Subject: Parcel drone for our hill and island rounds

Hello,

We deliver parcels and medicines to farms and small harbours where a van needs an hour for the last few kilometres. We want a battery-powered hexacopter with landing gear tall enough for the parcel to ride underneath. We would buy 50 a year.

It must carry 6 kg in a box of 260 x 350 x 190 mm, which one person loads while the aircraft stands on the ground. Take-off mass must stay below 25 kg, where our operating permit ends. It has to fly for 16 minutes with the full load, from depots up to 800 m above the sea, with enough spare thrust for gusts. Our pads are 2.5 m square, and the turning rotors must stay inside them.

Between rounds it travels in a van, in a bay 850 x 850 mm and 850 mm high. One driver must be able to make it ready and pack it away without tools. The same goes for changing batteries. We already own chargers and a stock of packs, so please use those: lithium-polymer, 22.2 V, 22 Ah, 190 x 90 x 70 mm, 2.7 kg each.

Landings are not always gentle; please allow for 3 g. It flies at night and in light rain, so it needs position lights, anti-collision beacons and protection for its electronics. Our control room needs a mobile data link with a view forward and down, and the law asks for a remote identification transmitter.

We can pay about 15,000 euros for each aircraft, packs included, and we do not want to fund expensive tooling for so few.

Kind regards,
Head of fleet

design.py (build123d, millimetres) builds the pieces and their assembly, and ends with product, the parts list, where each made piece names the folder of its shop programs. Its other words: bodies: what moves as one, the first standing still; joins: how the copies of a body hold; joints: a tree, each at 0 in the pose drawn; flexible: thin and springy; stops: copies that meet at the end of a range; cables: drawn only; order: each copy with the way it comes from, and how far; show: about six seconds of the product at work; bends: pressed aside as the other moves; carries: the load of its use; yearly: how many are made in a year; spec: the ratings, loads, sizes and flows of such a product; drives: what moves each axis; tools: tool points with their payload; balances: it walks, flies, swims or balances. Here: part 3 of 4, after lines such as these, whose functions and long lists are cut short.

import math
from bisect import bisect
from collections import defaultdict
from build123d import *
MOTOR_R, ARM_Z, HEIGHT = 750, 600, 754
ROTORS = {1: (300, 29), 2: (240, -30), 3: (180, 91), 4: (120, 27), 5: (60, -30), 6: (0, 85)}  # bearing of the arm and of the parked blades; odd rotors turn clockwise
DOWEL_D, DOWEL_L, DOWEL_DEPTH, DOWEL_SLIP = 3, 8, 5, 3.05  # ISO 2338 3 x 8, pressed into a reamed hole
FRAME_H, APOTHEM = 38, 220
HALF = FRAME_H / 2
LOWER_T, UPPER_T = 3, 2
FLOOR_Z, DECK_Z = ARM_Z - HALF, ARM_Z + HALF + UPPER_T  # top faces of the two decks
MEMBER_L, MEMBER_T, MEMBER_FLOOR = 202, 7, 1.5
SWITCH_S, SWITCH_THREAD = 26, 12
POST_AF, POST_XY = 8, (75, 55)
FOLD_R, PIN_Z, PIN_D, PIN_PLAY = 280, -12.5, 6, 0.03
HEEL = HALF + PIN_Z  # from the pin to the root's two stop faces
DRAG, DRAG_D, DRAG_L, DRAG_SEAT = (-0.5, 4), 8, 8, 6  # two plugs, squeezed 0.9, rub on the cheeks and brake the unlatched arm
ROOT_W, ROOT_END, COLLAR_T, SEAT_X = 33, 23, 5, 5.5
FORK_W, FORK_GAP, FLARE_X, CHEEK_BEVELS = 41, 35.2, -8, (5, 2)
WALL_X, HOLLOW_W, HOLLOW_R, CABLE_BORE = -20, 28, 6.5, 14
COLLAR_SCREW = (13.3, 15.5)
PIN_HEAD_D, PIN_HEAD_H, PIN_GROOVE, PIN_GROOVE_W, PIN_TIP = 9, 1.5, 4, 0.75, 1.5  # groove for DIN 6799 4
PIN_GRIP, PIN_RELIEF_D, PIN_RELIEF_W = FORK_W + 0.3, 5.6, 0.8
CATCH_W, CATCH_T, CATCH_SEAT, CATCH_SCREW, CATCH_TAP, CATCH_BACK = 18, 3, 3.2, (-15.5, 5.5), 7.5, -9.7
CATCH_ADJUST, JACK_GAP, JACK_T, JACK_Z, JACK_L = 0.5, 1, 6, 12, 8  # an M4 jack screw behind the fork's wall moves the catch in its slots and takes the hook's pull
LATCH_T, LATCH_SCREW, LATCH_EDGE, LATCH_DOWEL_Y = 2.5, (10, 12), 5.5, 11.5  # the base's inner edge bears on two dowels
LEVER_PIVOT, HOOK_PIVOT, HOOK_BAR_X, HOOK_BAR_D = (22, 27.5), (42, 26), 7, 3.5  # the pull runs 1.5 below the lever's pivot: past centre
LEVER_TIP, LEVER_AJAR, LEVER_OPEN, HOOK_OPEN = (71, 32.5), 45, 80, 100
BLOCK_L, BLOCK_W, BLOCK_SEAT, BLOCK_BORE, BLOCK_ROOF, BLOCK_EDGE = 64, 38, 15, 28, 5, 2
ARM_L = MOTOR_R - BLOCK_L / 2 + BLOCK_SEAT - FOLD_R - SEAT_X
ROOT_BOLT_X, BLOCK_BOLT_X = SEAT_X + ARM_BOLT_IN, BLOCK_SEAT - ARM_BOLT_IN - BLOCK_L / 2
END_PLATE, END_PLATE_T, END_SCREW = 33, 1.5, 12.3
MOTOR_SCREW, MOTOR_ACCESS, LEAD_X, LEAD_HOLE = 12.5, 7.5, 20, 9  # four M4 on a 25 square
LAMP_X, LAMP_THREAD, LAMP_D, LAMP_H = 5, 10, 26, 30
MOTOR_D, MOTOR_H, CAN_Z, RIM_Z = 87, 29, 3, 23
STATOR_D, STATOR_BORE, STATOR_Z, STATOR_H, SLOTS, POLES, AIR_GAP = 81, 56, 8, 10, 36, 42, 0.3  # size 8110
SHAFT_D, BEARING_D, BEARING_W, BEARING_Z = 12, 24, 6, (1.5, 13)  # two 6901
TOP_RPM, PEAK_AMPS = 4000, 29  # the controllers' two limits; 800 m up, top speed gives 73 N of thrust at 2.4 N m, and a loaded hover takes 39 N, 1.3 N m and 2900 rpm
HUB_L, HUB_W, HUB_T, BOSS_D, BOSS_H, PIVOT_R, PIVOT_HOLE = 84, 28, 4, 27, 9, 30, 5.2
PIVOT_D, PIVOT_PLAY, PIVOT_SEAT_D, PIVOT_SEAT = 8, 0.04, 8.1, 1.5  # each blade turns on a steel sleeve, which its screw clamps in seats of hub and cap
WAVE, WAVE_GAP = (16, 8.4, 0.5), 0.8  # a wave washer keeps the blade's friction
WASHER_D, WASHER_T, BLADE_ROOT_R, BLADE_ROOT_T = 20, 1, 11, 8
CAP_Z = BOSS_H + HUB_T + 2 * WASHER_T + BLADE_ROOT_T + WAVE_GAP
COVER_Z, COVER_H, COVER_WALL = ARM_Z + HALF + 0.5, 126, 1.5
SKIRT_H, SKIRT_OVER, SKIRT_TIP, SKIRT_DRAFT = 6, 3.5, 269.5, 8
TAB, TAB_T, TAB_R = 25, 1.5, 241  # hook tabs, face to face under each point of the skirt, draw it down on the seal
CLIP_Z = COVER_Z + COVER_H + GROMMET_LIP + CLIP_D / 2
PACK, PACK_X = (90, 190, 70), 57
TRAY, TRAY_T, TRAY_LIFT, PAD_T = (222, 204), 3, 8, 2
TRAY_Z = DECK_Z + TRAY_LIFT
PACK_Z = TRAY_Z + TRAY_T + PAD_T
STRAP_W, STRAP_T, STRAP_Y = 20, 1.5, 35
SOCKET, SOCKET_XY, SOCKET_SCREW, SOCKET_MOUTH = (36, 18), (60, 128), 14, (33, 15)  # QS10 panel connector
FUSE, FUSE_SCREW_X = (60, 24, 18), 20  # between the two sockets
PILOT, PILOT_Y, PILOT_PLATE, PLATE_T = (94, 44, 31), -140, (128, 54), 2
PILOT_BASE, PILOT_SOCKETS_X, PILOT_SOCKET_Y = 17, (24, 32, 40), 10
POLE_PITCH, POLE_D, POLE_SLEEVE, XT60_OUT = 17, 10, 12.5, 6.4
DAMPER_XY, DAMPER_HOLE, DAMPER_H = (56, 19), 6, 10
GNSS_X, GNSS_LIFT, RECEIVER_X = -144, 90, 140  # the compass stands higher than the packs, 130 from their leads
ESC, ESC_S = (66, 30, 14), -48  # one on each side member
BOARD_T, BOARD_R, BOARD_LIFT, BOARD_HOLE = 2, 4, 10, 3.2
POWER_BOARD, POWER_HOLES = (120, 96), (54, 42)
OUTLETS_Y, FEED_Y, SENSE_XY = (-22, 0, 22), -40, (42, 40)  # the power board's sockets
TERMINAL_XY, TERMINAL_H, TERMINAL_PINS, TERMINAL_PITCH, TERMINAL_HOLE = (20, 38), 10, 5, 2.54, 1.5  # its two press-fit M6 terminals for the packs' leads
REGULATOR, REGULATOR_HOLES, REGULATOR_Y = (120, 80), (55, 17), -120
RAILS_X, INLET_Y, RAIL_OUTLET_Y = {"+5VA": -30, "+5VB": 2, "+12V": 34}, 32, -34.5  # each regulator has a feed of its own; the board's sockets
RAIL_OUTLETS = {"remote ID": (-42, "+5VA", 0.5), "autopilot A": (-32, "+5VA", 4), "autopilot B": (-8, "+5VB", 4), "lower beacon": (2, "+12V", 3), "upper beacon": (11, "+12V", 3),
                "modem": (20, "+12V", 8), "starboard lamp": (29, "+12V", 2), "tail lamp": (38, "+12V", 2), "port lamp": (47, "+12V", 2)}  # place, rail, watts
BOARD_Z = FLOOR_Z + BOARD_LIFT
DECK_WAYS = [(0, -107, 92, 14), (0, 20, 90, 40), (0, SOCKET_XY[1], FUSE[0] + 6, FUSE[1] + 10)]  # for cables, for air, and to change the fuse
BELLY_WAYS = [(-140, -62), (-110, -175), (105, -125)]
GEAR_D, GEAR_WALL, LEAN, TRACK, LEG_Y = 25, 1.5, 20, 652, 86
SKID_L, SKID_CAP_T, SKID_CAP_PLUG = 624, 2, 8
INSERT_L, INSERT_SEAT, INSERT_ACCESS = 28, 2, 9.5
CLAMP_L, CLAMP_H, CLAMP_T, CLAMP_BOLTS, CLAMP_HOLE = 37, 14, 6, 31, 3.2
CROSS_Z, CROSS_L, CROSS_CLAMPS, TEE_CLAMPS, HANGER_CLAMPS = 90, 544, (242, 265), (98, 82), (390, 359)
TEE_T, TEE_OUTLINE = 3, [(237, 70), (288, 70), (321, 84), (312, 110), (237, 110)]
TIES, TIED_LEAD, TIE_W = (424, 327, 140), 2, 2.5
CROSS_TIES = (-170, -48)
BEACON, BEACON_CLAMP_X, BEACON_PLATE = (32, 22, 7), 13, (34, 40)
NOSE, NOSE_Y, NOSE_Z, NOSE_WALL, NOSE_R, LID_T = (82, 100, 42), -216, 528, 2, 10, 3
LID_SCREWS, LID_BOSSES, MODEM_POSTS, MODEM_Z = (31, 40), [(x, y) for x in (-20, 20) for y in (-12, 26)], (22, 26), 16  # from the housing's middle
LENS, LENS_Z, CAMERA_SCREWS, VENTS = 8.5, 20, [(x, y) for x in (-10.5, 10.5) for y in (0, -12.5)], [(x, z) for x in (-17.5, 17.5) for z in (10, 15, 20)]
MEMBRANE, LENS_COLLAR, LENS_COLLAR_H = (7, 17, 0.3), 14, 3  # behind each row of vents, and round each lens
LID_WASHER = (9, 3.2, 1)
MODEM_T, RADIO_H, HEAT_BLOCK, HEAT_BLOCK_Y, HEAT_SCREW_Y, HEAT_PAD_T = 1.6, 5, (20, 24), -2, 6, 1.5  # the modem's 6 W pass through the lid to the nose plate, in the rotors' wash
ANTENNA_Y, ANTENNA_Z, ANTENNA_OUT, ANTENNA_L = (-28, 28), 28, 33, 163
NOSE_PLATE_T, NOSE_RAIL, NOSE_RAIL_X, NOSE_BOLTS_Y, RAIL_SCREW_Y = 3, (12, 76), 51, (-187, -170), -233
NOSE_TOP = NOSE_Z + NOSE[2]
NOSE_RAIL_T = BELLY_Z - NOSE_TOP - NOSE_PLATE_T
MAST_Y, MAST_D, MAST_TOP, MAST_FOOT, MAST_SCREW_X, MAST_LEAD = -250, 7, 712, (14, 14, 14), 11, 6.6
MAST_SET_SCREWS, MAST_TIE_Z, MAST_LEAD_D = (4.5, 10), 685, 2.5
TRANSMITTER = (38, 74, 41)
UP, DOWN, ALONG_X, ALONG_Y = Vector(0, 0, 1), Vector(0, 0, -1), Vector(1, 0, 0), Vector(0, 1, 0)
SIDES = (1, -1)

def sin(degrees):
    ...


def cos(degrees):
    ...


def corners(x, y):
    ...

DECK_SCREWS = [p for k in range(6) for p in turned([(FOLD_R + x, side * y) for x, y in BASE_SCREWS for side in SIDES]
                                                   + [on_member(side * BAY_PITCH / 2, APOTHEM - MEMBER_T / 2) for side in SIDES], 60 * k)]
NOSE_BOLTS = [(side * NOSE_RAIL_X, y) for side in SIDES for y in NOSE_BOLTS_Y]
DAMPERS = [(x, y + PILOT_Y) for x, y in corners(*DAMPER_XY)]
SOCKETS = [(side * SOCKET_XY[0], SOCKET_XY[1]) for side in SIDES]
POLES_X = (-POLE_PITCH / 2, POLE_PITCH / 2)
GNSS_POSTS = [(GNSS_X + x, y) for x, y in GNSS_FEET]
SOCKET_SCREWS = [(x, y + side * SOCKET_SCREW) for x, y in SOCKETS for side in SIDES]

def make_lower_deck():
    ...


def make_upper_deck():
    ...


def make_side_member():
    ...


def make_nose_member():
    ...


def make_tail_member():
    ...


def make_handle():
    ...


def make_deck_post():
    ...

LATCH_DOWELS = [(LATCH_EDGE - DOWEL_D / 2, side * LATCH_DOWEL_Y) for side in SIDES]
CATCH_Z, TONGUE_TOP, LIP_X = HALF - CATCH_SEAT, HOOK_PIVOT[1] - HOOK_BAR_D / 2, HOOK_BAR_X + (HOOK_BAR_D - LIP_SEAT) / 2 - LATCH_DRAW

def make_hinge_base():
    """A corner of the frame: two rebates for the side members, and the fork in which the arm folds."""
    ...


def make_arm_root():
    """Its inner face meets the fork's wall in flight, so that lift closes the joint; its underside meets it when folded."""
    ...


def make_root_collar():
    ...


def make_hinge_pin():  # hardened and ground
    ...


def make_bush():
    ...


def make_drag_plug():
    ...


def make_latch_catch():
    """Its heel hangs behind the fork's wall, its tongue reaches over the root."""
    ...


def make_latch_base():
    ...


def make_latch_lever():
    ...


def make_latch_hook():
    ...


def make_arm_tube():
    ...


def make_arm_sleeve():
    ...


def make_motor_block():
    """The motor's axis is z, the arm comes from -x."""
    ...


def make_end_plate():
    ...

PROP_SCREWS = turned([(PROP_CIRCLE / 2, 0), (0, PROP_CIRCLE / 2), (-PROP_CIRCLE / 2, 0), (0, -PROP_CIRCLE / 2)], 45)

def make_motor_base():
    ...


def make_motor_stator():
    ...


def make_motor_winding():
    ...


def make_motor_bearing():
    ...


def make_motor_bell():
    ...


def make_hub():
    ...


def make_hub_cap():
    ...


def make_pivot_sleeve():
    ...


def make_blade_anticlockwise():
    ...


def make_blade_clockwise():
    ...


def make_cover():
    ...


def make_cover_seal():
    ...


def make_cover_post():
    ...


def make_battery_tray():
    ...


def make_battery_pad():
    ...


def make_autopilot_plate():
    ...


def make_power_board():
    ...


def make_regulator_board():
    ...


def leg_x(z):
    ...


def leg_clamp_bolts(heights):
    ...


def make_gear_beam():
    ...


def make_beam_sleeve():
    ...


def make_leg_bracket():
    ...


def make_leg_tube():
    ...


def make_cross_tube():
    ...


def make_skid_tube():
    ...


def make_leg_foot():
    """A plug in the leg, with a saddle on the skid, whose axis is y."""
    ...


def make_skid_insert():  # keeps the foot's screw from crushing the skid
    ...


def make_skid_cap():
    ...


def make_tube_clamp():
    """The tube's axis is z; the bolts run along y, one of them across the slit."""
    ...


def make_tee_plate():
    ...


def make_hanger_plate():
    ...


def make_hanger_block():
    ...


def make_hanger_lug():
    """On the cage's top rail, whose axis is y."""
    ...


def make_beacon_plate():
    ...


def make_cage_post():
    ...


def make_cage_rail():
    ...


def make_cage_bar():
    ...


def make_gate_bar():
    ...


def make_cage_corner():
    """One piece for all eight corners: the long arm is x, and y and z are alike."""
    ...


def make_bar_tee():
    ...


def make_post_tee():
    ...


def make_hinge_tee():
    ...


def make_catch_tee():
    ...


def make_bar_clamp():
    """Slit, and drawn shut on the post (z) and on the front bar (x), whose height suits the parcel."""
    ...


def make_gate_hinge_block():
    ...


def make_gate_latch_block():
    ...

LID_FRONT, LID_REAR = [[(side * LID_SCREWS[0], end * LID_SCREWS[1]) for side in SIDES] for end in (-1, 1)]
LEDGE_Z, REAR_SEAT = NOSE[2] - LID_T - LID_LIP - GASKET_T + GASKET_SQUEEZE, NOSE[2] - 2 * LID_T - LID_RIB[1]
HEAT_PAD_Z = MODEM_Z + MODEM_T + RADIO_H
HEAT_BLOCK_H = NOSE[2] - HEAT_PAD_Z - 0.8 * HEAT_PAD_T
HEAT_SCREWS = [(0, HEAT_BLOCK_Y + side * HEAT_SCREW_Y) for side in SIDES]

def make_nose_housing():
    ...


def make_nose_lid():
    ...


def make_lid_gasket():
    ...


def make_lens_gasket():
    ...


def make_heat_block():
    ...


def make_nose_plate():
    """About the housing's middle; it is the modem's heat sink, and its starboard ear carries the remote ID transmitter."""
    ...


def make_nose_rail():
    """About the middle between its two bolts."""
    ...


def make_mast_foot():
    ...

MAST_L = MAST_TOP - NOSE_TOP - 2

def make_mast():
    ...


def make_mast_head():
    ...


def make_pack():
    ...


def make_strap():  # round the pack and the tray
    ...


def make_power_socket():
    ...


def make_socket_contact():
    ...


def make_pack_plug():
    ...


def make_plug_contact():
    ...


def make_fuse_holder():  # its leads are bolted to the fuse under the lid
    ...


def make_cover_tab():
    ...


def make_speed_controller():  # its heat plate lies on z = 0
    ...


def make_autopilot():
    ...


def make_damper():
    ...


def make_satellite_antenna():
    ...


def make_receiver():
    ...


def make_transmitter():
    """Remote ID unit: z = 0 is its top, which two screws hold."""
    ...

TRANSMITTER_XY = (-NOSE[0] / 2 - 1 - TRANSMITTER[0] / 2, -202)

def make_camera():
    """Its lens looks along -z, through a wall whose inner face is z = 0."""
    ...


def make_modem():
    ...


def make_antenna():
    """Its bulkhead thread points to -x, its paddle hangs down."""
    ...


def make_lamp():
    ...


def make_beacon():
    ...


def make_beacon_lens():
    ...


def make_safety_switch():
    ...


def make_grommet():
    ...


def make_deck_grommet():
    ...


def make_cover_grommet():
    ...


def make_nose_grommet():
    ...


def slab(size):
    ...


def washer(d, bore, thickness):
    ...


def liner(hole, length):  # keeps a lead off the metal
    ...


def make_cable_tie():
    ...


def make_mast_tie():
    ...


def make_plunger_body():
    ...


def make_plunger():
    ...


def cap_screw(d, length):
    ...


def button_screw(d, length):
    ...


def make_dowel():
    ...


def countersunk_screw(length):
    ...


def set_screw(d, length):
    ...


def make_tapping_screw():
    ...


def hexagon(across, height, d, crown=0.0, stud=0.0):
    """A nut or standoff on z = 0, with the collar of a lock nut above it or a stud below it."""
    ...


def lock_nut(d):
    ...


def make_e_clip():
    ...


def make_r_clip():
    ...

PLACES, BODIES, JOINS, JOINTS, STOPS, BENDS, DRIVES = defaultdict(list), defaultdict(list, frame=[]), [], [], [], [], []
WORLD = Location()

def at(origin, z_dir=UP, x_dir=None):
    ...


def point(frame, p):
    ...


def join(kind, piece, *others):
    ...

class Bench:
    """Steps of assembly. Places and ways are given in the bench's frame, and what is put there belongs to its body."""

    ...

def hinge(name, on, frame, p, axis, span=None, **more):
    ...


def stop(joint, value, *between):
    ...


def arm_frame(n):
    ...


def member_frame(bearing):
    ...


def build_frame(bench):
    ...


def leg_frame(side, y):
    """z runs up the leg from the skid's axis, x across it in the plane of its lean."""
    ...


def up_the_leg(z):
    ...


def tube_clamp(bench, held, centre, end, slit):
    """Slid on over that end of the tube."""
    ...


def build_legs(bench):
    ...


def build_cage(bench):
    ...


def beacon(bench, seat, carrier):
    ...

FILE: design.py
def build_undercarriage(bench, legs):
    for y in (-LEG_Y, LEG_Y):
        brace = bench.aside(Pos(0, y, CROSS_Z))
        cross = brace.put("Cross tube", at((-CROSS_L / 2, 0, 0), ALONG_X))
        for side in SIDES:
            if y < 0:
                tube_clamp(brace, cross, (side * BEACON_CLAMP_X, 0, 0), side * ALONG_X, ALONG_Y)
            for x in CROSS_CLAMPS:
                tube_clamp(brace, cross, (side * x, 0, 0), side * ALONG_X, DOWN)
        if y < 0:
            plate = brace.put("Beacon plate", Pos(0, 0, -CLAMP_H - PLATE_T), DOWN)
            brace.drive("Cap screw M3x35", [(x, v, -CLAMP_H - PLATE_T) for x, v in corners(BEACON_CLAMP_X, CLAMP_BOLTS / 2)], DOWN, 45)
            brace.drive("Lock nut M3", [(x, v, CLAMP_H) for x, v in corners(BEACON_CLAMP_X, CLAMP_BOLTS / 2)], UP)
            beacon(brace, at((0, 0, -CLAMP_H - PLATE_T), DOWN, ALONG_X), plate)
            for x in CROSS_TIES:
                join("tie", brace.put("Cable tie", at((x, 0, 0), ALONG_X, DOWN), in_place="tied"), cross)
        bench.fit(f"cross tube {y}", brace, DOWN, 120)
        for side in SIDES:
            flat, out = bench.within(Rot(0, 0, 90 - 90 * side) * Pos(0, side * y, 0)), Vector(0, math.copysign(1, side * y), 0)
            for way in (out, -out):
                flat.put("Tee plate", at((leg_x(CROSS_Z), way.Y * (CLAMP_H + TEE_T / 2) + TEE_T / 2, CROSS_Z), -ALONG_Y, ALONG_X), way, 30)
            bolts = [Vector(x, 0, z) for x, z in leg_clamp_bolts(TEE_CLAMPS) + [(x, CROSS_Z + s * CLAMP_BOLTS / 2) for x in CROSS_CLAMPS for s in SIDES]]
            flat.drive("Cap screw M3x40", [p + out * (CLAMP_H + TEE_T) for p in bolts], out, 50)
            flat.drive("Lock nut M3", [p - out * (CLAMP_H + TEE_T) for p in bolts], -out)
    for side in SIDES:
        skid = bench.aside(leg_frame(side, 0))
        runner = skid.put("Skid tube", at((0, -SKID_L / 2, 0), ALONG_Y, UP))
        for end in SIDES:
            join("glue", skid.put("Skid insert", at((0, end * LEG_Y, 0), -end * ALONG_Y, UP), end * ALONG_Y, SKID_L / 2), runner)
            join("glue", skid.put("Skid cap", at((0, end * SKID_L / 2, 0), end * ALONG_Y), end * ALONG_Y), runner)
        under = bench.within(leg_frame(side, 0))
        under.fit(f"skid {side}", skid, DOWN, 60)
        under.drive("Cap screw M5x30", [(0, end * LEG_Y, -INSERT_SEAT) for end in SIDES], DOWN, 45)
    for z in TIES:
        join("tie", bench.put("Cable tie", leg_frame(-1, -LEG_Y) * Pos(0, 0, up_the_leg(z)) * Rot(0, 0, 135), in_place="tied"), legs[-1, -LEG_Y])

def build_nose(bench):
    nose, (width, length, height) = bench.aside(Pos(0, NOSE_Y, NOSE_Z)), NOSE
    housing, front = nose.put("Nose housing", WORLD), NOSE_WALL - length / 2
    join("glue", housing, *nose.step([nose.copy("Vent membrane", at((x, front, z), ALONG_Y, ALONG_X)) for x, z in VENTS[1::3]], ALONG_Y, 10))
    join("snap", nose.put("Nose grommet", at((0, length / 2, ANTENNA_Z), ALONG_Y, ALONG_X), ALONG_Y), housing)
    join("glue", nose.put("Lens gasket", Pos(0, 0, NOSE_WALL + LENS_COLLAR_H), UP), housing)
    join("glue", nose.put("Lens gasket", at((0, front + LENS_COLLAR_H, LENS_Z), ALONG_Y, ALONG_X), ALONG_Y, 20), housing)
    nose.put("Camera", Pos(0, 0, NOSE_WALL), UP)
    nose.drive("Cap screw M2x6", [(x, y, 0) for x, y in CAMERA_SCREWS], DOWN)
    nose.put("Camera", at((0, front, LENS_Z), ALONG_Y, -ALONG_X), path=[[0, 8, 0], [0, 0, 60]])
    nose.drive("Cap screw M2x6", [(x, -length / 2, LENS_Z + z) for x, z in CAMERA_SCREWS], -ALONG_Y)
    for y in ANTENNA_Y:
        nose.put("Antenna", Pos(width / 2, y, ANTENNA_Z), ALONG_X)
        nose.drive("Antenna nut", [(width / 2 - NOSE_WALL, y, ANTENNA_Z)], -ALONG_X, 15)
    modem = nose.put("Modem", Pos(0, 0, MODEM_Z), UP)
    nose.drive("Tapping screw", [(x, y, MODEM_Z + MODEM_T) for x, y in corners(*MODEM_POSTS)], UP, 40)
    join("glue", nose.put("Heat pad", Pos(0, HEAT_BLOCK_Y, HEAT_PAD_Z), UP), modem)  # tacky on that side
    nose.put("Lid gasket", Pos(0, 0, LEDGE_Z), UP)
    lid = nose.put("Nose lid", Pos(0, 0, height - LID_T), UP)
    nose.drive("Sealing washer", [(x, y, height - LID_WASHER[2]) for x, y in LID_FRONT], UP)
    nose.drive("Tapping screw", [(x, y, height) for x, y in LID_FRONT], UP)
    nose.drive("Tapping screw", [(x, y, REAR_SEAT) for x, y in LID_REAR], DOWN, 45)
    sink = nose.aside(Pos(0, 0, height))
    join("glue", sink.put("Nose plate", WORLD), lid)  # sealant round the lid's opening
    sink.put("Heat block", Pos(0, HEAT_BLOCK_Y, -HEAT_BLOCK_H), DOWN)
    sink.drive("Button screw M3x8", [(x, y, NOSE_PLATE_T) for x, y in HEAT_SCREWS], UP)
    nose.fit("heat sink", sink, UP, 60)
    nose.drive("Tapping screw", [(x, y, height + NOSE_PLATE_T) for x, y in LID_BOSSES], UP)
    mast = nose.within(Pos(0, MAST_Y - NOSE_Y, height))
    foot = mast.put("Mast foot", WORLD, UP)
    mast.drive("Tapping screw", [(side * MAST_SCREW_X, 0, 3) for side in SIDES], UP)
    rod = mast.put("Mast", Pos(0, 0, 2), UP)
    mast.drive("Set screw M3x3", [(0, -MAST_D / 2 - 3, z) for z in MAST_SET_SCREWS], -ALONG_Y)
    head = mast.put("Mast head", Pos(0, 0, 2 + MAST_L), UP)
    join("glue", rod, foot, head)
    beacon(mast, Pos(0, 0, 2 + MAST_L + 3), head)
    join("tie", mast.put("Mast tie", Pos(0, 0, MAST_TIE_Z - NOSE_TOP), in_place="tied"), rod)
    for side in SIDES:
        rail = bench.aside(Pos(side * NOSE_RAIL_X, 0, NOSE_TOP + NOSE_PLATE_T))
        rail.put("Nose rail", at((0, sum(NOSE_BOLTS_Y) / 2, NOSE_RAIL_T * (side < 0)), side * UP, side * ALONG_X))
        rail.drive("Button screw M2.5x6", [(side * NOSE_RAIL[0] / 2, RAIL_SCREW_Y, NOSE_RAIL_T / 2)], side * ALONG_X)
        bench.fit(f"nose rail {side}", rail, DOWN, 60)
    bench.fit("nose", nose, -ALONG_Y, 200)
    bench.put("Remote ID", Pos(*TRANSMITTER_XY, NOSE_TOP), DOWN)
    bench.step([bench.copy("Lock nut M3", at((x, y, NOSE_TOP), DOWN)) for x, y in NOSE_BOLTS if x > 0], ALONG_X)
    bench.drive("Cap screw M3x16", [(x, y, FLOOR_Z) for x, y in NOSE_BOLTS], UP, 60)


def connector(bench, housing, contact, place, way):
    return bench.step([bench.copy(housing, place), *[bench.copy(contact, place * Pos(x, 0, 0)) for x in POLES_X]], way)[0]


def cover_tabs(bench, carrier, way):
    for bearing, _ in ROTORS.values():
        join("glue", bench.put("Cover tab", Rot(0, 0, bearing) * Pos(TAB_R, 0, 0), way, 20), carrier)


def build_upper_deck(bench):
    top = bench.aside(Pos(0, 0, DECK_Z))
    deck = top.put("Upper deck", Pos(0, 0, -UPPER_T))
    sockets = [connector(top, "Power socket", "Socket contact", Pos(x, y, -UPPER_T), DOWN) for x, y in SOCKETS]
    top.drive("Button screw M3x6", [(x, y, 0) for x, y in SOCKET_SCREWS], UP)
    compass = top.aside(Pos(0, 0, GNSS_LIFT))
    compass.put("Satellite antenna", Pos(GNSS_X, 0, 0))
    compass.drive("Antenna post", [(x, y, 0) for x, y in GNSS_POSTS], DOWN)
    top.fit("compass", compass, UP, 60)
    top.drive("Cap screw M4x12", [(x, y, -UPPER_T) for x, y in GNSS_POSTS], DOWN)
    join("glue", top.put("Receiver", Pos(RECEIVER_X, 0, 0), UP), deck)  # on adhesive tape
    dampers = top.drive("Damper", [(x, y, 0) for x, y in DAMPERS], UP)
    plate = top.put("Autopilot plate", Pos(0, PILOT_Y, DAMPER_H), UP)
    for damper in dampers:
        join("snap", damper, deck, plate)
    join("glue", top.put("Autopilot", Pos(0, PILOT_Y, DAMPER_H + PLATE_T), UP), plate)  # on adhesive tape
    bench.fit("upper deck", top, UP, 150)
    bench.drive("Button screw M3x8", [(x, y, DECK_Z) for x, y in DECK_SCREWS], UP)
    bench.drive("Tray standoff", [(x, y, DECK_Z) for x, y in corners(*POST_XY)], UP)
    tray = bench.aside(Pos(0, 0, TRAY_Z))
    carrier = tray.put("Battery tray", WORLD)
    tray.put("Cover post", Pos(0, 0, TRAY_T), UP)
    tray.drive("Cap screw M4x12", [(0, 0, 0)], DOWN)
    bench.fit("tray", tray, UP, 150)
    bench.drive("Countersunk screw M3x8", [(x, y, TRAY_Z + TRAY_T) for x, y in corners(*POST_XY)], UP)
    join("glue", bench.put("Cover seal", Pos(0, 0, DECK_Z), UP, 150), deck)
    cover_tabs(bench.within(Pos(0, 0, DECK_Z)), deck, UP)
    return carrier, sockets


MOTOR_SEAT = Pos(MOTOR_R - FOLD_R, 0, HALF)


def build_arm(bench, n):
    body, base = f"fold {n}", f"Hinge base-{n}"
    corner, arm = bench.within(arm_frame(n)), bench.aside(arm_frame(n), body)
    boom = arm.put("Arm tube", at((SEAT_X, 0, 0), ALONG_X, UP))
    join("glue", arm.put("Arm sleeve", at((SEAT_X, 0, 0), ALONG_X, UP), -ALONG_X, 70), boom)
    join("glue", arm.put("Arm sleeve", at((SEAT_X + ARM_L, 0, 0), -ALONG_X, UP), ALONG_X, 70), boom)
    collar = arm.put("Root collar", at((ROOT_END, 0, 0), ALONG_X, ALONG_Y), -ALONG_X)
    root = arm.put("Arm root", WORLD, -ALONG_X)
    arm.drive("Countersunk screw M3x40", [(ROOT_BOLT_X, 0, HALF)], UP, 50)
    arm.drive("Black screw M2.5x10", [(ROOT_END + COLLAR_T, y, z) for y, z in corners(*COLLAR_SCREW)], ALONG_X)
    for side in SIDES:
        join("press", arm.put("Bush", at((0, side * ROOT_W / 2, PIN_Z), side * ALONG_Y), side * ALONG_Y), root)
        join("press", arm.put("Drag plug", at((DRAG[0], side * (ROOT_W / 2 - DRAG_SEAT), DRAG[1]), side * ALONG_Y), side * ALONG_Y), root)
    join("press", root, *arm.drive("Dowel", [(x, y, HALF - DOWEL_DEPTH) for x, y in LATCH_DOWELS], UP))
    join("glue", arm.put("Root liner", at((-HEEL, 0, 0), ALONG_X), -ALONG_X), root)
    tip = arm.within(Pos(MOTOR_R - FOLD_R, 0, 0))
    mount = tip.put("Motor block", WORLD, ALONG_X)
    tip.drive("Countersunk screw M3x40", [(BLOCK_BOLT_X, 0, HALF)], UP, 50)
    join("glue", boom, root, collar, mount)
    join("glue", tip.put("Block liner", Pos(LEAD_X, 0, HALF - BLOCK_ROOF - 1), UP), mount)
    motor = arm.within(MOTOR_SEAT)
    parked = Rot(0, 0, ROTORS[n][1] - ROTORS[n][0])
    unit = motor.step([motor.copy("Motor base", WORLD), motor.copy("Motor stator", Pos(0, 0, STATOR_Z)), motor.copy("Motor winding", Pos(0, 0, STATOR_Z + STATOR_H / 2)),
                       *[motor.copy("Motor bearing", Pos(0, 0, z)) for z in BEARING_Z], motor.copy("Motor bell", parked, f"rotor {n}")], UP)
    tip.drive("Cap screw M4x12", [(x, y, HALF - BLOCK_ROOF) for x, y in corners(MOTOR_SCREW, MOTOR_SCREW)], DOWN, 60)
    tip.put("End plate", at((BLOCK_L / 2, 0, 0), ALONG_X, ALONG_Y), ALONG_X)
    tip.drive("Black screw M2.5x6", [(BLOCK_L / 2 + END_PLATE_T, y, z) for y, z in corners(END_SCREW, END_SCREW)], ALONG_X)
    if ROTORS[n][0] % 180 == 0:
        join("glue", tip.put("Starboard lamp" if ROTORS[n][0] else "Port lamp", at((LAMP_X, 0, -HALF), DOWN), DOWN), mount)  # its thread, with thread locker

    catch = corner.put("Latch catch", WORLD, UP)
    corner.drive("Button screw M3x8", [(CATCH_SCREW[0], side * CATCH_SCREW[1], CATCH_Z + CATCH_T) for side in SIDES], UP)
    corner.drive("Set screw M4x8", [(WALL_X - JACK_L, 0, JACK_Z)], -ALONG_X, 20)
    corner.fit(f"arm {n}", arm, ALONG_X, 60)
    corner.put("Hinge pin", at((0, FORK_W / 2, PIN_Z), ALONG_Y), ALONG_Y, 50)
    corner.put("E-clip", at((0, FORK_W / 2 - PIN_GRIP - PIN_GROOVE_W + 0.02, PIN_Z), ALONG_Y, DOWN), UP, 20)
    on_root = bench.within(arm_frame(n), body)
    foot, lever, hook = on_root.step([on_root.copy("Latch base", WORLD), on_root.copy("Latch lever", WORLD, f"lever {n}"), on_root.copy("Latch hook", WORLD, f"hook {n}")], UP)
    on_root.drive("Button screw M3x8", [(LATCH_SCREW[0], side * LATCH_SCREW[1], HALF + LATCH_T) for side in SIDES], UP)

    hinge(body, "frame", arm.frame, (0, 0, PIN_Z), ALONG_Y, [0, 90], holds_by=[hook, catch], after={f"lever {n}": LEVER_OPEN, f"hook {n}": HOOK_OPEN, f"rotor {n}": crosswise(n)})
    stop(body, 0, root, base)
    stop(body, 90, root, base)
    hinge(f"lever {n}", body, arm.frame, (LEVER_PIVOT[0], 0, LEVER_PIVOT[1]), -ALONG_Y, [0, LEVER_OPEN], holds_by=[foot, lever], after={f"hook {n}": HOOK_OPEN})
    hinge(f"hook {n}", f"lever {n}", arm.frame, (HOOK_PIVOT[0], 0, HOOK_PIVOT[1]), ALONG_Y, [0, HOOK_OPEN], holds_by="hand")
    BENDS.append([hook, catch])
    hinge(f"rotor {n}", body, motor.frame, (0, 0, 0), DOWN if n % 2 else UP)
    DRIVES.append({"joint": f"rotor {n}", "by": [unit[1], unit[-1]], "rated": 1.6, "peak": 2.4, "speed": TOP_RPM * 6, "brake": False})


def crosswise(n):
    """How far rotor n turns on until its blades stand across the arm, as they must for folding."""
    bearing, parked = ROTORS[n]
    return (bearing + 90 - parked) * (-1 if n % 2 else 1) % 180


def build_propeller(bench, n):
    body, seat = f"rotor {n}", arm_frame(n) * MOTOR_SEAT * Rot(0, 0, ROTORS[n][1] - ROTORS[n][0]) * Pos(0, 0, MOTOR_H)
    prop, top = bench.aside(seat, body), BOSS_H + HUB_T
    hub = prop.put("Hub", WORLD)
    pivots = [(side * PIVOT_R, 0) for side in SIDES]
    join("glue", hub, *prop.drive("Pivot sleeve", [(x, y, top - PIVOT_SEAT) for x, y in pivots], UP))  # retaining compound keeps them in the hub while a blade is changed
    for k, letter in enumerate("ab"):
        name, root = f"blade {n}{letter}", Rot(0, 0, 180 * k) * Pos(PIVOT_R, 0, top + WASHER_T + BLADE_ROOT_T / 2)
        faced = prop.aside(root, name)
        wing = faced.put("Clockwise blade" if n % 2 else "Anticlockwise blade", WORLD)
        washers = [faced.put("Blade washer", at(way * BLADE_ROOT_T / 2, way), way, 30) for way in (UP, DOWN)]
        join("glue", wing, *washers)  # self-adhesive, so that they stay on the blade
        prop.fit(name, faced, UP, 60)
        spring = prop.put("Wave washer", Pos(*pivots[k], CAP_Z - WAVE_GAP), UP)
        hinge(name, body, seat * root, (0, 0, 0), UP, [-90, 90], holds_by=[spring, washers[0]])
        stop(name, -90, wing, hub)
        stop(name, 90, wing, hub)
    prop.put("Hub cap", Pos(0, 0, CAP_Z), UP)
    prop.drive("Pivot screw", [(x, y, CAP_Z + HUB_T) for x, y in pivots], UP)
    prop.drive("Lock nut M5", [(x, y, BOSS_H) for x, y in pivots], DOWN)
    on_motor = bench.within(seat, body)
    on_motor.fit(f"propeller {n}", prop, UP, 60)
    on_motor.drive("Cap screw M3x20", [(x, y, top) for x, y in PROP_SCREWS], UP, 50)


def build_packs_and_cover(bench, tray, sockets):
    for side, socket in zip(SIDES, sockets):
        join("glue", bench.put("Battery pad", Pos(side * PACK_X, 0, TRAY_Z + TRAY_T) * Rot(0, 0, 90 - 90 * side), UP, 150), tray)
        pack = bench.put("Pack", Pos(side * PACK_X, 0, PACK_Z), UP, 150)
        for end in SIDES:
            join("tie", bench.put("Strap", Pos(side * PACK_X, end * STRAP_Y, PACK_Z), in_place="threaded"), pack)  # buckled round the pack and through two slots of the tray
        join("press", connector(bench, "Pack plug", "Plug contact", Pos(side * SOCKET_XY[0], SOCKET_XY[1], DECK_Z - UPPER_T + 12), UP), socket)  # held by its sprung contacts, and pulled by hand
    lid = bench.aside(Pos(0, 0, COVER_Z))
    cover = lid.put("Cover", WORLD)
    join("snap", lid.put("Cover grommet", Pos(0, 0, COVER_H), UP), cover)
    cover_tabs(lid.within(Pos(0, 0, SKIRT_H - COVER_WALL - TAB_T)), cover, DOWN)
    bench.fit("cover", lid, UP, 160)
    bench.put("R-clip", Pos(0, 0, CLIP_Z), -ALONG_X, 40)


LINE = Bench()
build_frame(LINE)
LEGS = build_legs(LINE)
FLOOR_RAILS = build_cage(LINE)
build_undercarriage(LINE, LEGS)
build_nose(LINE)
for number in ROTORS:  # their leads are plugged in while the frame is open
    build_arm(LINE, number)
TRAY_AND_SOCKETS = build_upper_deck(LINE)
for number in ROTORS:
    build_propeller(LINE, number)
build_packs_and_cover(LINE, *TRAY_AND_SOCKETS)


# ================================================================ harness
CABLES = []
BEND = 3.3  # radius, in diameters
BLACK, RED, GREY = "black rubber", "red rubber", "grey rubber"
BOARD_TOP = BOARD_Z + BOARD_T
POWER_Z, LAMP_Z, SIGNAL_Z = 590, 608, 613.5  # the levels on which the leads cross between the decks
PILOT_TOP = DECK_Z + DAMPER_H + PLATE_T + PILOT_BASE


def lead(d, finish, points, arm=None):
    """A cable along points, rounded at each corner. What lies beyond the fold of that arm moves with it."""
    p, stops = [Vector(*v) for v in points], []
    ways = [(b - a).normalized() for a, b in zip(p, p[1:])]
    for corner, before, after in zip(p[1:], ways, ways[1:]):
        half = before.get_angle(after) / 2
        reach, bulge = BEND * d * sin(half) / cos(half), BEND * d * (1 / cos(half) - 1)
        middle = [(corner + (after - before).normalized() * bulge, (before + after).normalized())] if half > 25 else []
        stops += [(corner - before * reach, before), *middle, (corner + after * reach, after)] if half > 1 else [(corner, after)]
    stops = [(p[0], ways[0]), *stops, (p[-1], ways[-1])]
    stops = [s for s, last in zip(stops, [None, *stops]) if last is None or (s[0] - last[0]).length > 0.5]
    folds = lambda v: arm and v.X * cos(ROTORS[arm][0]) + v.Y * sin(ROTORS[arm][0]) > FOLD_R
    CABLES.append({"d": d, "finish": finish, "through": [[f"fold {arm}" if folds(v) else "frame", [round(c, 2) for c in v], [round(c, 4) for c in way]] for v, way in stops]})


def on_controller(n, along, z, inward=0):
    """A point on the inner face of arm n's speed controller, along it from its middle, away from the arm."""
    bearing = (ROTORS[n][0] + 30) % 360
    return point(member_frame(bearing), (ESC_S + along, z - ARM_Z, -MEMBER_T - ESC[2] - inward))


def to_autopilot(x, row):
    """Up through the deck, and down into a socket of the rear (row 1) or front (row -1) row."""
    rise, top, y = DECK_WAYS[0][1] - 2.5 * row, PILOT_TOP + 12 - 3 * row, PILOT_Y + row * PILOT_SOCKET_Y
    return [(x, rise, SIGNAL_Z), (x, rise, top), (x, y, top), (x, y, PILOT_TOP - 4)]


def from_rail(load, z=LAMP_Z):
    x, y = RAIL_OUTLETS[load][0], REGULATOR_Y + RAIL_OUTLET_Y
    return [(x, y, BOARD_TOP + 6), (x, y, z)]


def wire_packs():
    bottom, plug_top, poles = DECK_Z - UPPER_T - 8, DECK_Z - UPPER_T + 28, POLES_X
    for x, y in SOCKETS:
        for pole, finish in zip(poles, (BLACK, RED)):
            lead(6, finish, [(x + pole, PACK[1] / 2, PACK_Z + 45), (x + pole, y, PACK_Z + 45), (x + pole, y, plug_top)])
    (x, y), (lug_x, lug_y) = SOCKET_XY, TERMINAL_XY
    for side, finish in zip(SIDES, (RED, BLACK)):
        lead(6, finish, [(side * (x + poles[1]), y, bottom), (side * (x + poles[1]), y, POWER_Z), (side * 30, 100, POWER_Z + 4), (side * lug_x, 75, BOARD_TOP + TERMINAL_H),
                         (side * lug_x, lug_y, BOARD_TOP + TERMINAL_H)])
    for side, finish in zip(SIDES, (BLACK, RED)):  # the series link, through the fuse
        lead(6, finish, [(side * (x + poles[0]), y, bottom), (side * (x + poles[0]), y, POWER_Z), (side * FUSE[0] / 2, y, POWER_Z)])
    for x in RAILS_X.values():
        lead(2.5, RED, [(x, FEED_Y, BOARD_TOP + 10), (x, FEED_Y, LAMP_Z + 3), (x, REGULATOR_Y + INLET_Y, LAMP_Z + 3), (x, REGULATOR_Y + INLET_Y, BOARD_TOP + 10)])


def wire_drives():
    supplies = {1: (OUTLETS_Y[0], [(105, OUTLETS_Y[0])]), 6: (OUTLETS_Y[1], [(115, OUTLETS_Y[1])]), 5: (OUTLETS_Y[2], [(95, OUTLETS_Y[2]), (95, 176)])}
    signals = {1: ([(70, -80), (24, -80)], 24, -1), 2: ([(-24, -140)], -24, 1), 3: ([(-70, -88), (-40, -88)], -40, -1),
               4: ([(-100, 40), (-24, -30)], -24, -1), 5: ([(34, 165), (34, 110), (12, 60), (26, -96)], 32, 1), 6: ([(40, -20)], 40, -1)}
    for n in ROTORS:
        opposite = n not in supplies
        y, turns = supplies[(n + 2) % 6 + 1 if opposite else n]
        run = [(POWER_BOARD[0] / 2 + XT60_OUT, y, BOARD_TOP + 4.5), (*turns[0], BOARD_TOP + 4.5), *[(*t, POWER_Z) for t in turns[1:]]]
        lead(6, RED, [point(Rot(0, 0, 180 * opposite), v) for v in run] + [on_controller(n, 24, POWER_Z, 23), on_controller(n, 24, POWER_Z)])
        turns, x, row = signals[n]
        lead(2, GREY, [on_controller(n, 10, SIGNAL_Z - 2), on_controller(n, 10, SIGNAL_Z - 2, 15), *[(*t, SIGNAL_Z) for t in turns], *to_autopilot(x, row)])
        start = Vector(point(arm_frame(n).inverse(), on_controller(n, 2, ARM_Z)))
        first = start - Vector(cos(30), sin(30), 0) * 22
        loop = [start, first, (first.X, 3, 0)]  # it can pay out 30, and the fold takes 23
        motor = MOTOR_R - FOLD_R
        past_bolts = [(ROOT_BOLT_X - 6, 3, 0), (ROOT_BOLT_X + 8, 8, 0), (motor - 60, 6, -2.8), (motor - 18, 6, -2.8), (motor - 5, 0, -2.8)]
        lead(6, BLACK, [point(arm_frame(n), v) for v in (*loop, (WALL_X - 10, 3, 0), *past_bolts, (motor + LEAD_X, 0, -2.8), (motor + LEAD_X, 0, HALF + 9))], n)


def wire_autopilot():
    lead(2, RED, [*from_rail("autopilot A", SIGNAL_Z), *to_autopilot(-32, 1)])
    lead(2, RED, [*from_rail("autopilot B", SIGNAL_Z), (-8, -96, SIGNAL_Z), (-32, -96, SIGNAL_Z), *to_autopilot(-32, -1)])
    lead(2, GREY, [(*SENSE_XY, BOARD_TOP + 6), (*SENSE_XY, SIGNAL_Z), *to_autopilot(32, -1)])
    lead(2, GREY, [(-SWITCH_S, APOTHEM - 18, ARM_Z), (-SWITCH_S, 185, ARM_Z), (-34, 160, LAMP_Z), (-34, 70, LAMP_Z), (-62, 20, LAMP_Z), (-62, -100, LAMP_Z), *to_autopilot(-40, 1)])
    z = PILOT_TOP - 9
    lead(3, BLACK, [(GNSS_X, -25, DECK_Z + GNSS_LIFT + 4), (GNSS_X, -45, DECK_Z + GNSS_LIFT + 4), (-140, -80, z), (-95, PILOT_Y, z), (-PILOT[0] / 2, PILOT_Y, z)])
    lead(2, BLACK, [(RECEIVER_X, -23, DECK_Z + 7), (RECEIVER_X, -60, DECK_Z + 7), (95, PILOT_Y, z), (PILOT[0] / 2, PILOT_Y, z)])


def wire_lamps():
    for n, load, turns in ((3, "starboard lamp", [(0, -164), (-60, -164), (-125, -100), (-135, 0)]), (6, "port lamp", [(125, -100), (135, 0)])):
        lamp_x = MOTOR_R - FOLD_R + LAMP_X
        arm = [(-110, -3.2, -2), (WALL_X - 10, -3.2, -2), (ROOT_END, -3.2, -2), (lamp_x - 60, -3.2, -7), (lamp_x - 22, -3.2, -7), (lamp_x - 10, 0, -7), (lamp_x, 0, -7), (lamp_x, 0, 5.3 - HALF)]
        lead(2, BLACK, [*from_rail(load), *[(*t, LAMP_Z) for t in turns], *[point(arm_frame(n), v) for v in arm]], n)
    lead(2, BLACK, [*from_rail("tail lamp"), (110, -70, LAMP_Z), (110, 90, LAMP_Z), (34, 105, LAMP_Z), (34, 160, LAMP_Z), (0, 185, ARM_Z), (0, APOTHEM - 6, ARM_Z)])
    mast = MAST_Y + MAST_LEAD
    lead(MAST_LEAD_D, BLACK, [*from_rail("upper beacon", LAMP_Z + 3), (0, -185, ARM_Z), (0, mast, ARM_Z), (0, mast, MAST_TOP + 3)])
    (x, y), leg, lie = BELLY_WAYS[0], leg_frame(-1, -LEG_Y), -(GEAR_D + TIED_LEAD + 0.2) / 2 * cos(45)
    tied = lambda z: point(leg, (lie, lie, up_the_leg(z)))
    round_clamps = [point(leg, (-CLAMP_L / 2 - 5, 0, up_the_leg(z))) for z in (HANGER_CLAMPS[0] + 7, HANGER_CLAMPS[1] - 7)]
    behind, low = -LEG_Y + (GEAR_D + TIED_LEAD + 0.2) / 2, CROSS_Z - CLAMP_H - PLATE_T - BEACON[2] / 2
    lead(TIED_LEAD, "white rubber", [*from_rail("lower beacon", LAMP_Z + 3), (-100, -140, LAMP_Z + 3), (x, y, LAMP_Z + 3), (x, y, 514), tied(490), tied(TIES[0] - 6), *round_clamps, tied(TIES[1] + 6), tied(TIES[2] - 9),
                                     (-CROSS_CLAMPS[0] + 12, -LEG_Y, CROSS_Z + 32), (-200, behind + 3, CROSS_Z + 6), (-180, behind, CROSS_Z), (-40, behind, CROSS_Z),
                                     (-22, 26 - LEG_Y, CROSS_Z - 6), (0, 26 - LEG_Y, low), (0, BEACON[1] / 2 - LEG_Y, low)])


def wire_nose():
    x, y = BELLY_WAYS[1]
    gland = (TRANSMITTER_XY[0] - TRANSMITTER[0] / 2 - 5, TRANSMITTER_XY[1] - TRANSMITTER[1] / 2 + 12, NOSE_TOP - 24)
    lead(3.5, BLACK, [*from_rail("remote ID", LAMP_Z + 3), (x, y, LAMP_Z + 3), (x, y, NOSE_TOP - 8), (x + 6, gland[1], gland[2] + 6), (gland[0] - 4, *gland[1:]), gland])
    (x, y), hole, board = BELLY_WAYS[2], NOSE_Z + ANTENNA_Z, NOSE_Z + MODEM_Z + MODEM_T
    for side, finish, start in ((1, RED, from_rail("modem", SIGNAL_Z)), (-1, GREY, [*to_autopilot(24, 1)[::-1], (24, y - 1.5, SIGNAL_Z)])):
        way = y + 1.5 * side
        lead(2, finish, [*start, (x, way, SIGNAL_Z), (x, way, hole), (1.5 * side, way, hole), (1.5 * side, NOSE_Y + 43, hole), (1.5 * side, NOSE_Y + 34, board + 3), (1.5 * side, NOSE_Y + 28, board + 3)])
    for y in ANTENNA_Y:
        lead(1.2, BLACK, [(NOSE[0] / 2 - 7, NOSE_Y + y, hole), (24, NOSE_Y + y, hole), (13, NOSE_Y + y / 3, hole), (13, NOSE_Y + y / 3, board + RADIO_H)])
    lead(1, GREY, [(0, NOSE_Y + 6, NOSE_Z + NOSE_WALL + 5), (0, NOSE_Y + 6, NOSE_Z + MODEM_Z)])
    lead(1, GREY, [(0, NOSE_Y - NOSE[1] / 2 + NOSE_WALL + 5, board + 2), (0, NOSE_Y - 18, board + 2)])


wire_packs()
wire_drives()
wire_autopilot()
wire_lamps()
wire_nose()


def copies(piece, shape):
    return [place * shape for place in PLACES[piece]]


if __name__ == "__main__":
    assembly = Compound(children=[
        *copies("Lower deck", make_lower_deck()),  # Lower deck
        *copies("Upper deck", make_upper_deck()),  # Upper deck
        *copies("Side member", make_side_member()),  # Side member
        *copies("Nose member", make_nose_member()),  # Nose member
        *copies("Tail member", make_tail_member()),  # Tail member
        *copies("Handle", make_handle()),  # Handle
        *copies("Deck post", make_deck_post()),  # Deck post
        *copies("Hinge base", make_hinge_base()),  # Hinge base
        *copies("Arm root", make_arm_root()),  # Arm root
        *copies("Root collar", make_root_collar()),  # Root collar
        *copies("Hinge pin", make_hinge_pin()),  # Hinge pin
        *copies("Arm tube", make_arm_tube()),  # Arm tube
        *copies("Arm sleeve", make_arm_sleeve()),  # Arm sleeve
        *copies("Motor block", make_motor_block()),  # Motor block
        *copies("End plate", make_end_plate()),  # End plate
        *copies("Hub", make_hub()),  # Hub
        *copies("Hub cap", make_hub_cap()),  # Hub cap
        *copies("Pivot sleeve", make_pivot_sleeve()),  # Pivot sleeve
        *copies("Clockwise blade", make_blade_clockwise()),  # Clockwise blade
        *copies("Anticlockwise blade", make_blade_anticlockwise()),  # Anticlockwise blade
        *copies("Cover", make_cover()),  # Cover
        *copies("Cover seal", make_cover_seal()),  # Cover seal
        *copies("Cover post", make_cover_post()),  # Cover post
        *copies("Battery tray", make_battery_tray()),  # Battery tray
        *copies("Battery pad", make_battery_pad()),  # Battery pad
        *copies("Autopilot plate", make_autopilot_plate()),  # Autopilot plate
        *copies("Power board", make_power_board()),  # Power board
        *copies("Regulator board", make_regulator_board()),  # Regulator board
        *copies("Gear beam", make_gear_beam()),  # Gear beam
        *copies("Beam sleeve", make_beam_sleeve()),  # Beam sleeve
        *copies("Leg bracket", make_leg_bracket()),  # Leg bracket
        *copies("Leg tube", make_leg_tube()),  # Leg tube
        *copies("Cross tube", make_cross_tube()),  # Cross tube
        *copies("Skid tube", make_skid_tube()),  # Skid tube
        *copies("Leg foot", make_leg_foot()),  # Leg foot
        *copies("Skid insert", make_skid_insert()),  # Skid insert
        *copies("Skid cap", make_skid_cap()),  # Skid cap
        *copies("Tube clamp", make_tube_clamp()),  # Tube clamp
        *copies("Tee plate", make_tee_plate()),  # Tee plate
        *copies("Hanger plate", make_hanger_plate()),  # Hanger plate
        *copies("Hanger block", make_hanger_block()),  # Hanger block
        *copies("Hanger lug", make_hanger_lug()),  # Hanger lug
        *copies("Beacon plate", make_beacon_plate()),  # Beacon plate
        *copies("Cage post", make_cage_post()),  # Cage post
        *copies("Cage rail", make_cage_rail()),  # Cage rail
        *copies("Cage bar", make_cage_bar()),  # Cage bar
        *copies("Gate bar", make_gate_bar()),  # Gate bar
        *copies("Cage corner", make_cage_corner()),  # Cage corner
        *copies("Bar tee", make_bar_tee()),  # Bar tee
        *copies("Post tee", make_post_tee()),  # Post tee
        *copies("Hinge tee", make_hinge_tee()),  # Hinge tee
        *copies("Catch tee", make_catch_tee()),  # Catch tee

        *copies("Bar clamp", make_bar_clamp()),  # Bar clamp
        *copies("Gate hinge block", make_gate_hinge_block()),  # Gate hinge block
        *copies("Gate latch block", make_gate_latch_block()),  # Gate latch block
        *copies("Nose housing", make_nose_housing()),  # Nose housing
        *copies("Nose lid", make_nose_lid()),  # Nose lid
        *copies("Lid gasket", make_lid_gasket()),  # Lid gasket
        *copies("Lens gasket", make_lens_gasket()),  # Lens gasket
        *copies("Heat block", make_heat_block()),  # Heat block
        *copies("Nose plate", make_nose_plate()),  # Nose plate
        *copies("Nose rail", make_nose_rail()),  # Nose rail
        *copies("Mast foot", make_mast_foot()),  # Mast foot
        *copies("Mast", make_mast()),  # Mast
        *copies("Mast head", make_mast_head()),  # Mast head
        *copies("Bush", make_bush()),  # Bush
        *copies("Drag plug", make_drag_plug()),  # Drag plug
        *copies("Latch catch", make_latch_catch()),  # Latch catch
        *copies("Latch base", make_latch_base()),  # Latch base
        *copies("Latch lever", make_latch_lever()),  # Latch lever
        *copies("Latch hook", make_latch_hook()),  # Latch hook
        *copies("Motor base", make_motor_base()),  # Motor base
        *copies("Motor stator", make_motor_stator()),  # Motor stator
        *copies("Motor winding", make_motor_winding()),  # Motor winding
        *copies("Motor bearing", make_motor_bearing()),  # Motor bearing
        *copies("Motor bell", make_motor_bell()),  # Motor bell
        *copies("Pack", make_pack()),  # Pack
        *copies("Strap", make_strap()),  # Strap
        *copies("Power socket", make_power_socket()),  # Power socket
        *copies("Pack plug", make_pack_plug()),  # Pack plug
        *copies("Speed controller", make_speed_controller()),  # Speed controller
        *copies("Autopilot", make_autopilot()),  # Autopilot
        *copies("Damper", make_damper()),  # Damper
        *copies("Satellite antenna", make_satellite_antenna()),  # Satellite antenna
        *copies("Receiver", make_receiver()),  # Receiver
        *copies("Camera", make_camera()),  # Camera
        *copies("Modem", make_modem()),  # Modem
        *copies("Antenna", make_antenna()),  # Antenna
        *copies("Beacon", make_beacon()),  # Beacon
        *copies("Beacon lens", make_beacon_lens()),  # Beacon lens
        *copies("Safety switch", make_safety_switch()),  # Safety switch
        *copies("Grommet", make_grommet()),  # Grommet
        *copies("Deck grommet", make_deck_grommet()),  # Deck grommet
        *copies("Cover grommet", make_cover_grommet()),  # Cover grommet
        *copies("Nose grommet", make_nose_grommet()),  # Nose grommet
        *copies("Vent membrane", slab(MEMBRANE)),  # Vent membrane
        *copies("Heat pad", slab((*HEAT_BLOCK, HEAT_PAD_T))),  # Heat pad
        *copies("Cover tab", make_cover_tab()),  # Cover tab
        *copies("Fuse holder", make_fuse_holder()),  # Fuse holder
        *copies("Pivot screw", cap_screw(5, 30)),  # Pivot screw
        *copies("Socket contact", make_socket_contact()),  # Socket contact
        *copies("Plug contact", make_plug_contact()),  # Plug contact
        *copies("Cable tie", make_cable_tie()),  # Cable tie
        *copies("Mast tie", make_mast_tie()),  # Mast tie
        *copies("Plunger body", make_plunger_body()),  # Plunger body
        *copies("Plunger", make_plunger()),  # Plunger
        *copies("E-clip", make_e_clip()),  # E-clip
        *copies("R-clip", make_r_clip()),  # R-clip
        *copies("Tapping screw", make_tapping_screw()),  # Tapping screw
        *copies("Remote ID", make_transmitter()),  # Remote ID
        *copies("Port lamp", make_lamp()),  # Port lamp
        *copies("Starboard lamp", make_lamp()),  # Starboard lamp
        *copies("Tail lamp", make_lamp()),  # Tail lamp
        *copies("Blade washer", washer(WASHER_D, PIVOT_SEAT_D, WASHER_T)),  # Blade washer
        *copies("Wave washer", washer(*WAVE)),  # Wave washer
        *copies("Sealing washer", washer(*LID_WASHER)),  # Sealing washer
        *copies("Dowel", make_dowel()),  # Dowel
        *copies("Board standoff", hexagon(5.5, BOARD_LIFT, 3)),  # Board standoff
        *copies("Tray standoff", hexagon(5.5, TRAY_LIFT, 3, stud=8)),  # Tray standoff
        *copies("Antenna post", hexagon(7, GNSS_LIFT, 4, stud=8)),  # Antenna post
        *copies("Base liner", liner(CABLE_BORE, -HEEL - WALL_X)),  # Base liner
        *copies("Root liner", liner(CABLE_BORE, HEEL + SEAT_X)),  # Root liner
        *copies("Block liner", liner(LEAD_HOLE, BLOCK_ROOF + 1)),  # Block liner
        *copies("Antenna nut", hexagon(8, 2.5, 6)),  # Antenna nut
        *copies("Lock nut M3", lock_nut(3)),  # Lock nut M3
        *copies("Lock nut M5", lock_nut(5)),  # Lock nut M5
        *copies("Set screw M3x3", set_screw(3, 3)),  # Set screw M3x3
        *copies("Set screw M4x8", set_screw(4, JACK_L)),  # Set screw M4x8
        *copies("Countersunk screw M3x8", countersunk_screw(8)),  # Countersunk screw M3x8
        *copies("Countersunk screw M3x40", countersunk_screw(40)),  # Countersunk screw M3x40
        *copies("Black screw M2.5x6", button_screw(2.5, 6)),  # Black screw M2.5x6
        *copies("Black screw M2.5x10", button_screw(2.5, 10)),  # Black screw M2.5x10
        *copies("Black screw M2.5x14", button_screw(2.5, 14)),  # Black screw M2.5x14
        *copies("Black screw M3x12", button_screw(3, 12)),  # Black screw M3x12
        *copies("Black screw M3x35", button_screw(3, 35)),  # Black screw M3x35
        *copies("Button screw M2.5x6", button_screw(2.5, 6)),  # Button screw M2.5x6
        *copies("Button screw M3x6", button_screw(3, 6)),  # Button screw M3x6
        *copies("Button screw M3x8", button_screw(3, 8)),  # Button screw M3x8
        *copies("Cap screw M2x6", cap_screw(2, 6)),  # Cap screw M2x6
        *copies("Cap screw M3x16", cap_screw(3, 16)),  # Cap screw M3x16
        *copies("Cap screw M3x20", cap_screw(3, 20)),  # Cap screw M3x20
        *copies("Cap screw M3x35", cap_screw(3, 35)),  # Cap screw M3x35
        *copies("Cap screw M3x40", cap_screw(3, 40)),  # Cap screw M3x40
        *copies("Cap screw M4x12", cap_screw(4, 12)),  # Cap screw M4x12
        *copies("Cap screw M4x35", cap_screw(4, 35)),  # Cap screw M4x35
        *copies("Cap screw M5x30", cap_screw(5, 30)),  # Cap screw M5x30
    ])

CARBON = {"material": "phenolic laminate", "finish": "#232426 plastic"}
ALUMINIUM = {"material": "aluminium 6061-T6", "finish": "aluminium"}
BLACK_ALUMINIUM = {"material": "aluminium 6061-T6", "finish": "black anodised"}
HARD_ALUMINIUM = {"material": "aluminium 7075-T6", "finish": "aluminium"}
STAINLESS = {"material": "stainless steel 304", "finish": "stainless steel"}
PIN_STEEL = {"material": "stainless steel 420", "finish": "stainless steel"}
WHITE_SHEET = {"material": "ASA", "finish": "white plastic"}
WHITE_NYLON = {"material": "PA12", "finish": "white plastic"}
BLACK_NYLON = {"material": "PA12", "finish": "black plastic"}
FOAM = {"material": "foam", "finish": "black rubber"}
RUBBER = {"material": "rubber EPDM", "finish": "black rubber"}
BOARD = {"material": "FR4", "finish": "green"}
MOTOR = "brushless outrunner motor 8110, 115 KV, 44 V 1300 W, 36 slots, 42 poles, two 6901 bearings"
LATCH = "toggle latch 65 x 14 with arched hook, red grip and safety catch, stainless, 500 N"
PLUNGER = "index plunger M8x1, pin 4, travel 4, knob 13"
PLUG, PANEL_SOCKET = "QS10 anti-spark battery plug, 180 A lasting, 280 A short", "QS10 panel connector, 180 A lasting, 280 A short"
BEACON_UNIT = "LED anti-collision beacon, red, 12 V 3 W"


def thread(male, d, pitch, start, end):
    return {"male": male, "d": d, "pitch": pitch, "from": list(start), "to": list(end)}


def lamp(colour, finish):
    return {"bought": f"LED position lamp, {colour}, 12 V 2 W, M10x1", "material": "PC", "finish": finish, "grams": 16, "threads": [thread(True, LAMP_THREAD, 1, (0, 0, 0), (0, 0, -6))]}


def stock_blade(hand):
    return {"bought": f"folding propeller blade 28 x 9.2 inch, {hand}, carbon-epoxy with a steel-bushed root, sold in balanced pairs", "material": "carbon-epoxy laminate", "finish": "#2b2c2e plastic", "grams": 52}


def hook_resting(lever):
    """The hook's angle on its lever while its bar lies on the catch's tongue."""
    (x, z), (hx, hz) = LEVER_PIVOT, HOOK_PIVOT
    rise = z - hz + (hx - x) * sin(lever) + (hz - z) * cos(lever)
    return round(lever - math.degrees(math.asin(rise / (hx - HOOK_BAR_X))), 1)


def every(kind, value):
    return {f"{kind} {n}": value for n in ROTORS}


STOWED = {}  # for transport: each hub across its arm, both blades folded toward the frame
for number, (bearing, parked) in ROTORS.items():
    across = sin(parked + crosswise(number) * (-1 if number % 2 else 1) - bearing)
    STOWED.update({f"rotor {number}": crosswise(number), f"blade {number}a": round(90 * across), f"blade {number}b": round(-90 * across)})

product = {
    "name": "Six-rotor parcel drone",
    "yearly": 50,
    "pieces": {
        "Lower deck": {"folder": "lower_deck", **CARBON},
        "Upper deck": {"folder": "upper_deck", **CARBON},
        "Side member": {"folder": "side_member", **ALUMINIUM},
        "Nose member": {"folder": "nose_member", **ALUMINIUM},
        "Tail member": {"folder": "tail_member", **ALUMINIUM},
        "Handle": {"folder": "handle", **STAINLESS},
        "Deck post": {"folder": "deck_post", **ALUMINIUM},
        "Hinge base": {"folder": "hinge_base", **ALUMINIUM},
        "Arm root": {"folder": "arm_root", **ALUMINIUM},
        "Root collar": {"folder": "root_collar", **ALUMINIUM},
        "Hinge pin": {"folder": "hinge_pin", **PIN_STEEL},
        "Latch catch": {"folder": "latch_catch", **HARD_ALUMINIUM},
        "Arm tube": {"folder": "arm_tube", "material": "carbon-epoxy laminate", "finish": "#232426 plastic"},
        "Arm sleeve": {"folder": "arm_sleeve", **ALUMINIUM},
        "Motor block": {"folder": "motor_block", **ALUMINIUM},
        "End plate": {"folder": "end_plate", **ALUMINIUM},
        "Hub": {"folder": "hub", **BLACK_ALUMINIUM},
        "Hub cap": {"folder": "hub_cap", **BLACK_ALUMINIUM},
        "Pivot sleeve": {"folder": "pivot_sleeve", **STAINLESS},
        "Cover": {"folder": "cover", **WHITE_SHEET},
        "Cover seal": {"folder": "cover_seal", **FOAM},
        "Cover post": {"folder": "cover_post", **BLACK_ALUMINIUM},
        "Battery tray": {"folder": "battery_tray", **CARBON},
        "Battery pad": {"folder": "battery_pad", **RUBBER},
        "Autopilot plate": {"folder": "autopilot_plate", **CARBON},
        "Power board": {"folder": "power_board", **BOARD},
        "Regulator board": {"folder": "regulator_board", **BOARD},
        "Gear beam": {"folder": "gear_beam", **BLACK_ALUMINIUM},
        "Beam sleeve": {"folder": "beam_sleeve", **ALUMINIUM},
        "Leg bracket": {"folder": "leg_bracket", **ALUMINIUM},
        "Leg tube": {"folder": "leg_tube", **CARBON},
        "Cross tube": {"folder": "cross_tube", **CARBON},
        "Skid tube": {"folder": "skid_tube", **CARBON},
        "Leg foot": {"folder": "leg_foot", **ALUMINIUM},
        "Skid insert": {"folder": "skid_insert", **ALUMINIUM},
        "Skid cap": {"folder": "skid_cap", **ALUMINIUM},
        "Tube clamp": {"folder": "tube_clamp", **ALUMINIUM},
        "Tee plate": {"folder": "tee_plate", **CARBON},
        "Hanger plate": {"folder": "hanger_plate", **CARBON},
        "Hanger block": {"folder": "hanger_block", **ALUMINIUM},
        "Hanger lug": {"folder": "hanger_lug", **ALUMINIUM},
        "Beacon plate": {"folder": "beacon_plate", **CARBON},
        "Cage post": {"folder": "cage_post", **CARBON},
        "Cage rail": {"folder": "cage_rail", **CARBON},
        "Cage bar": {"folder": "cage_bar", **CARBON},
        "Gate bar": {"folder": "gate_bar", **CARBON},
        "Cage corner": {"folder": "cage_corner", **ALUMINIUM},
        "Bar tee": {"folder": "bar_tee", **ALUMINIUM},
        "Post tee": {"folder": "post_tee", **ALUMINIUM},
        "Hinge tee": {"folder": "hinge_tee", **ALUMINIUM},
        "Catch tee": {"folder": "catch_tee", **ALUMINIUM},
        "Bar clamp": {"folder": "bar_clamp", **ALUMINIUM},
        "Gate hinge block": {"folder": "gate_hinge_block", **ALUMINIUM},
        "Gate latch block": {"folder": "gate_latch_block", **ALUMINIUM},
        "Nose housing": {"folder": "nose_housing", **WHITE_NYLON},
        "Nose lid": {"folder": "nose_lid", **WHITE_NYLON},
        "Lid gasket": {"folder": "lid_gasket", **FOAM},
        "Lens gasket": {"folder": "lens_gasket", **FOAM},
        "Heat block": {"folder": "heat_block", **ALUMINIUM},
        "Nose plate": {"folder": "nose_plate", **BLACK_ALUMINIUM},
        "Nose rail": {"folder": "nose_rail", **ALUMINIUM},
        "Mast foot": {"folder": "mast_foot", **ALUMINIUM},
        "Mast": {"folder": "mast", **CARBON},
        "Mast head": {"folder": "mast_head", **BLACK_NYLON},
        "Clockwise blade": stock_blade("clockwise"),
        "Anticlockwise blade": stock_blade("anticlockwise"),
        "Motor base": {"bought": MOTOR, "material": "aluminium", "finish": "black anodised", "grams": 48,
                       "threads": [thread(False, 4, 0.7, (x, y, 0), (x, y, 8.5)) for x, y in corners(MOTOR_SCREW, MOTOR_SCREW)]},
        "Motor stator": {"bought": MOTOR, "material": "electrical steel", "finish": "dark green paint", "grams": 72},
        "Motor winding": {"bought": MOTOR, "material": "copper", "finish": "copper", "grams": 58},
        "Motor bearing": {"bought": MOTOR, "material": "bearing steel", "finish": "steel", "grams": 10},
        "Motor bell": {"bought": MOTOR, "material": "aluminium, steel and neodymium", "finish": "black anodised", "grams": 92,
                       "threads": [thread(False, 3, 0.5, (x, y, MOTOR_H), (x, y, MOTOR_H - 9)) for x, y in PROP_SCREWS]},
        "Latch base": {"bought": LATCH, "material": "stainless steel", "finish": "stainless steel", "grams": 10},
        "Latch lever": {"bought": LATCH, "material": "stainless steel", "finish": "#b3202a plastic", "grams": 11},
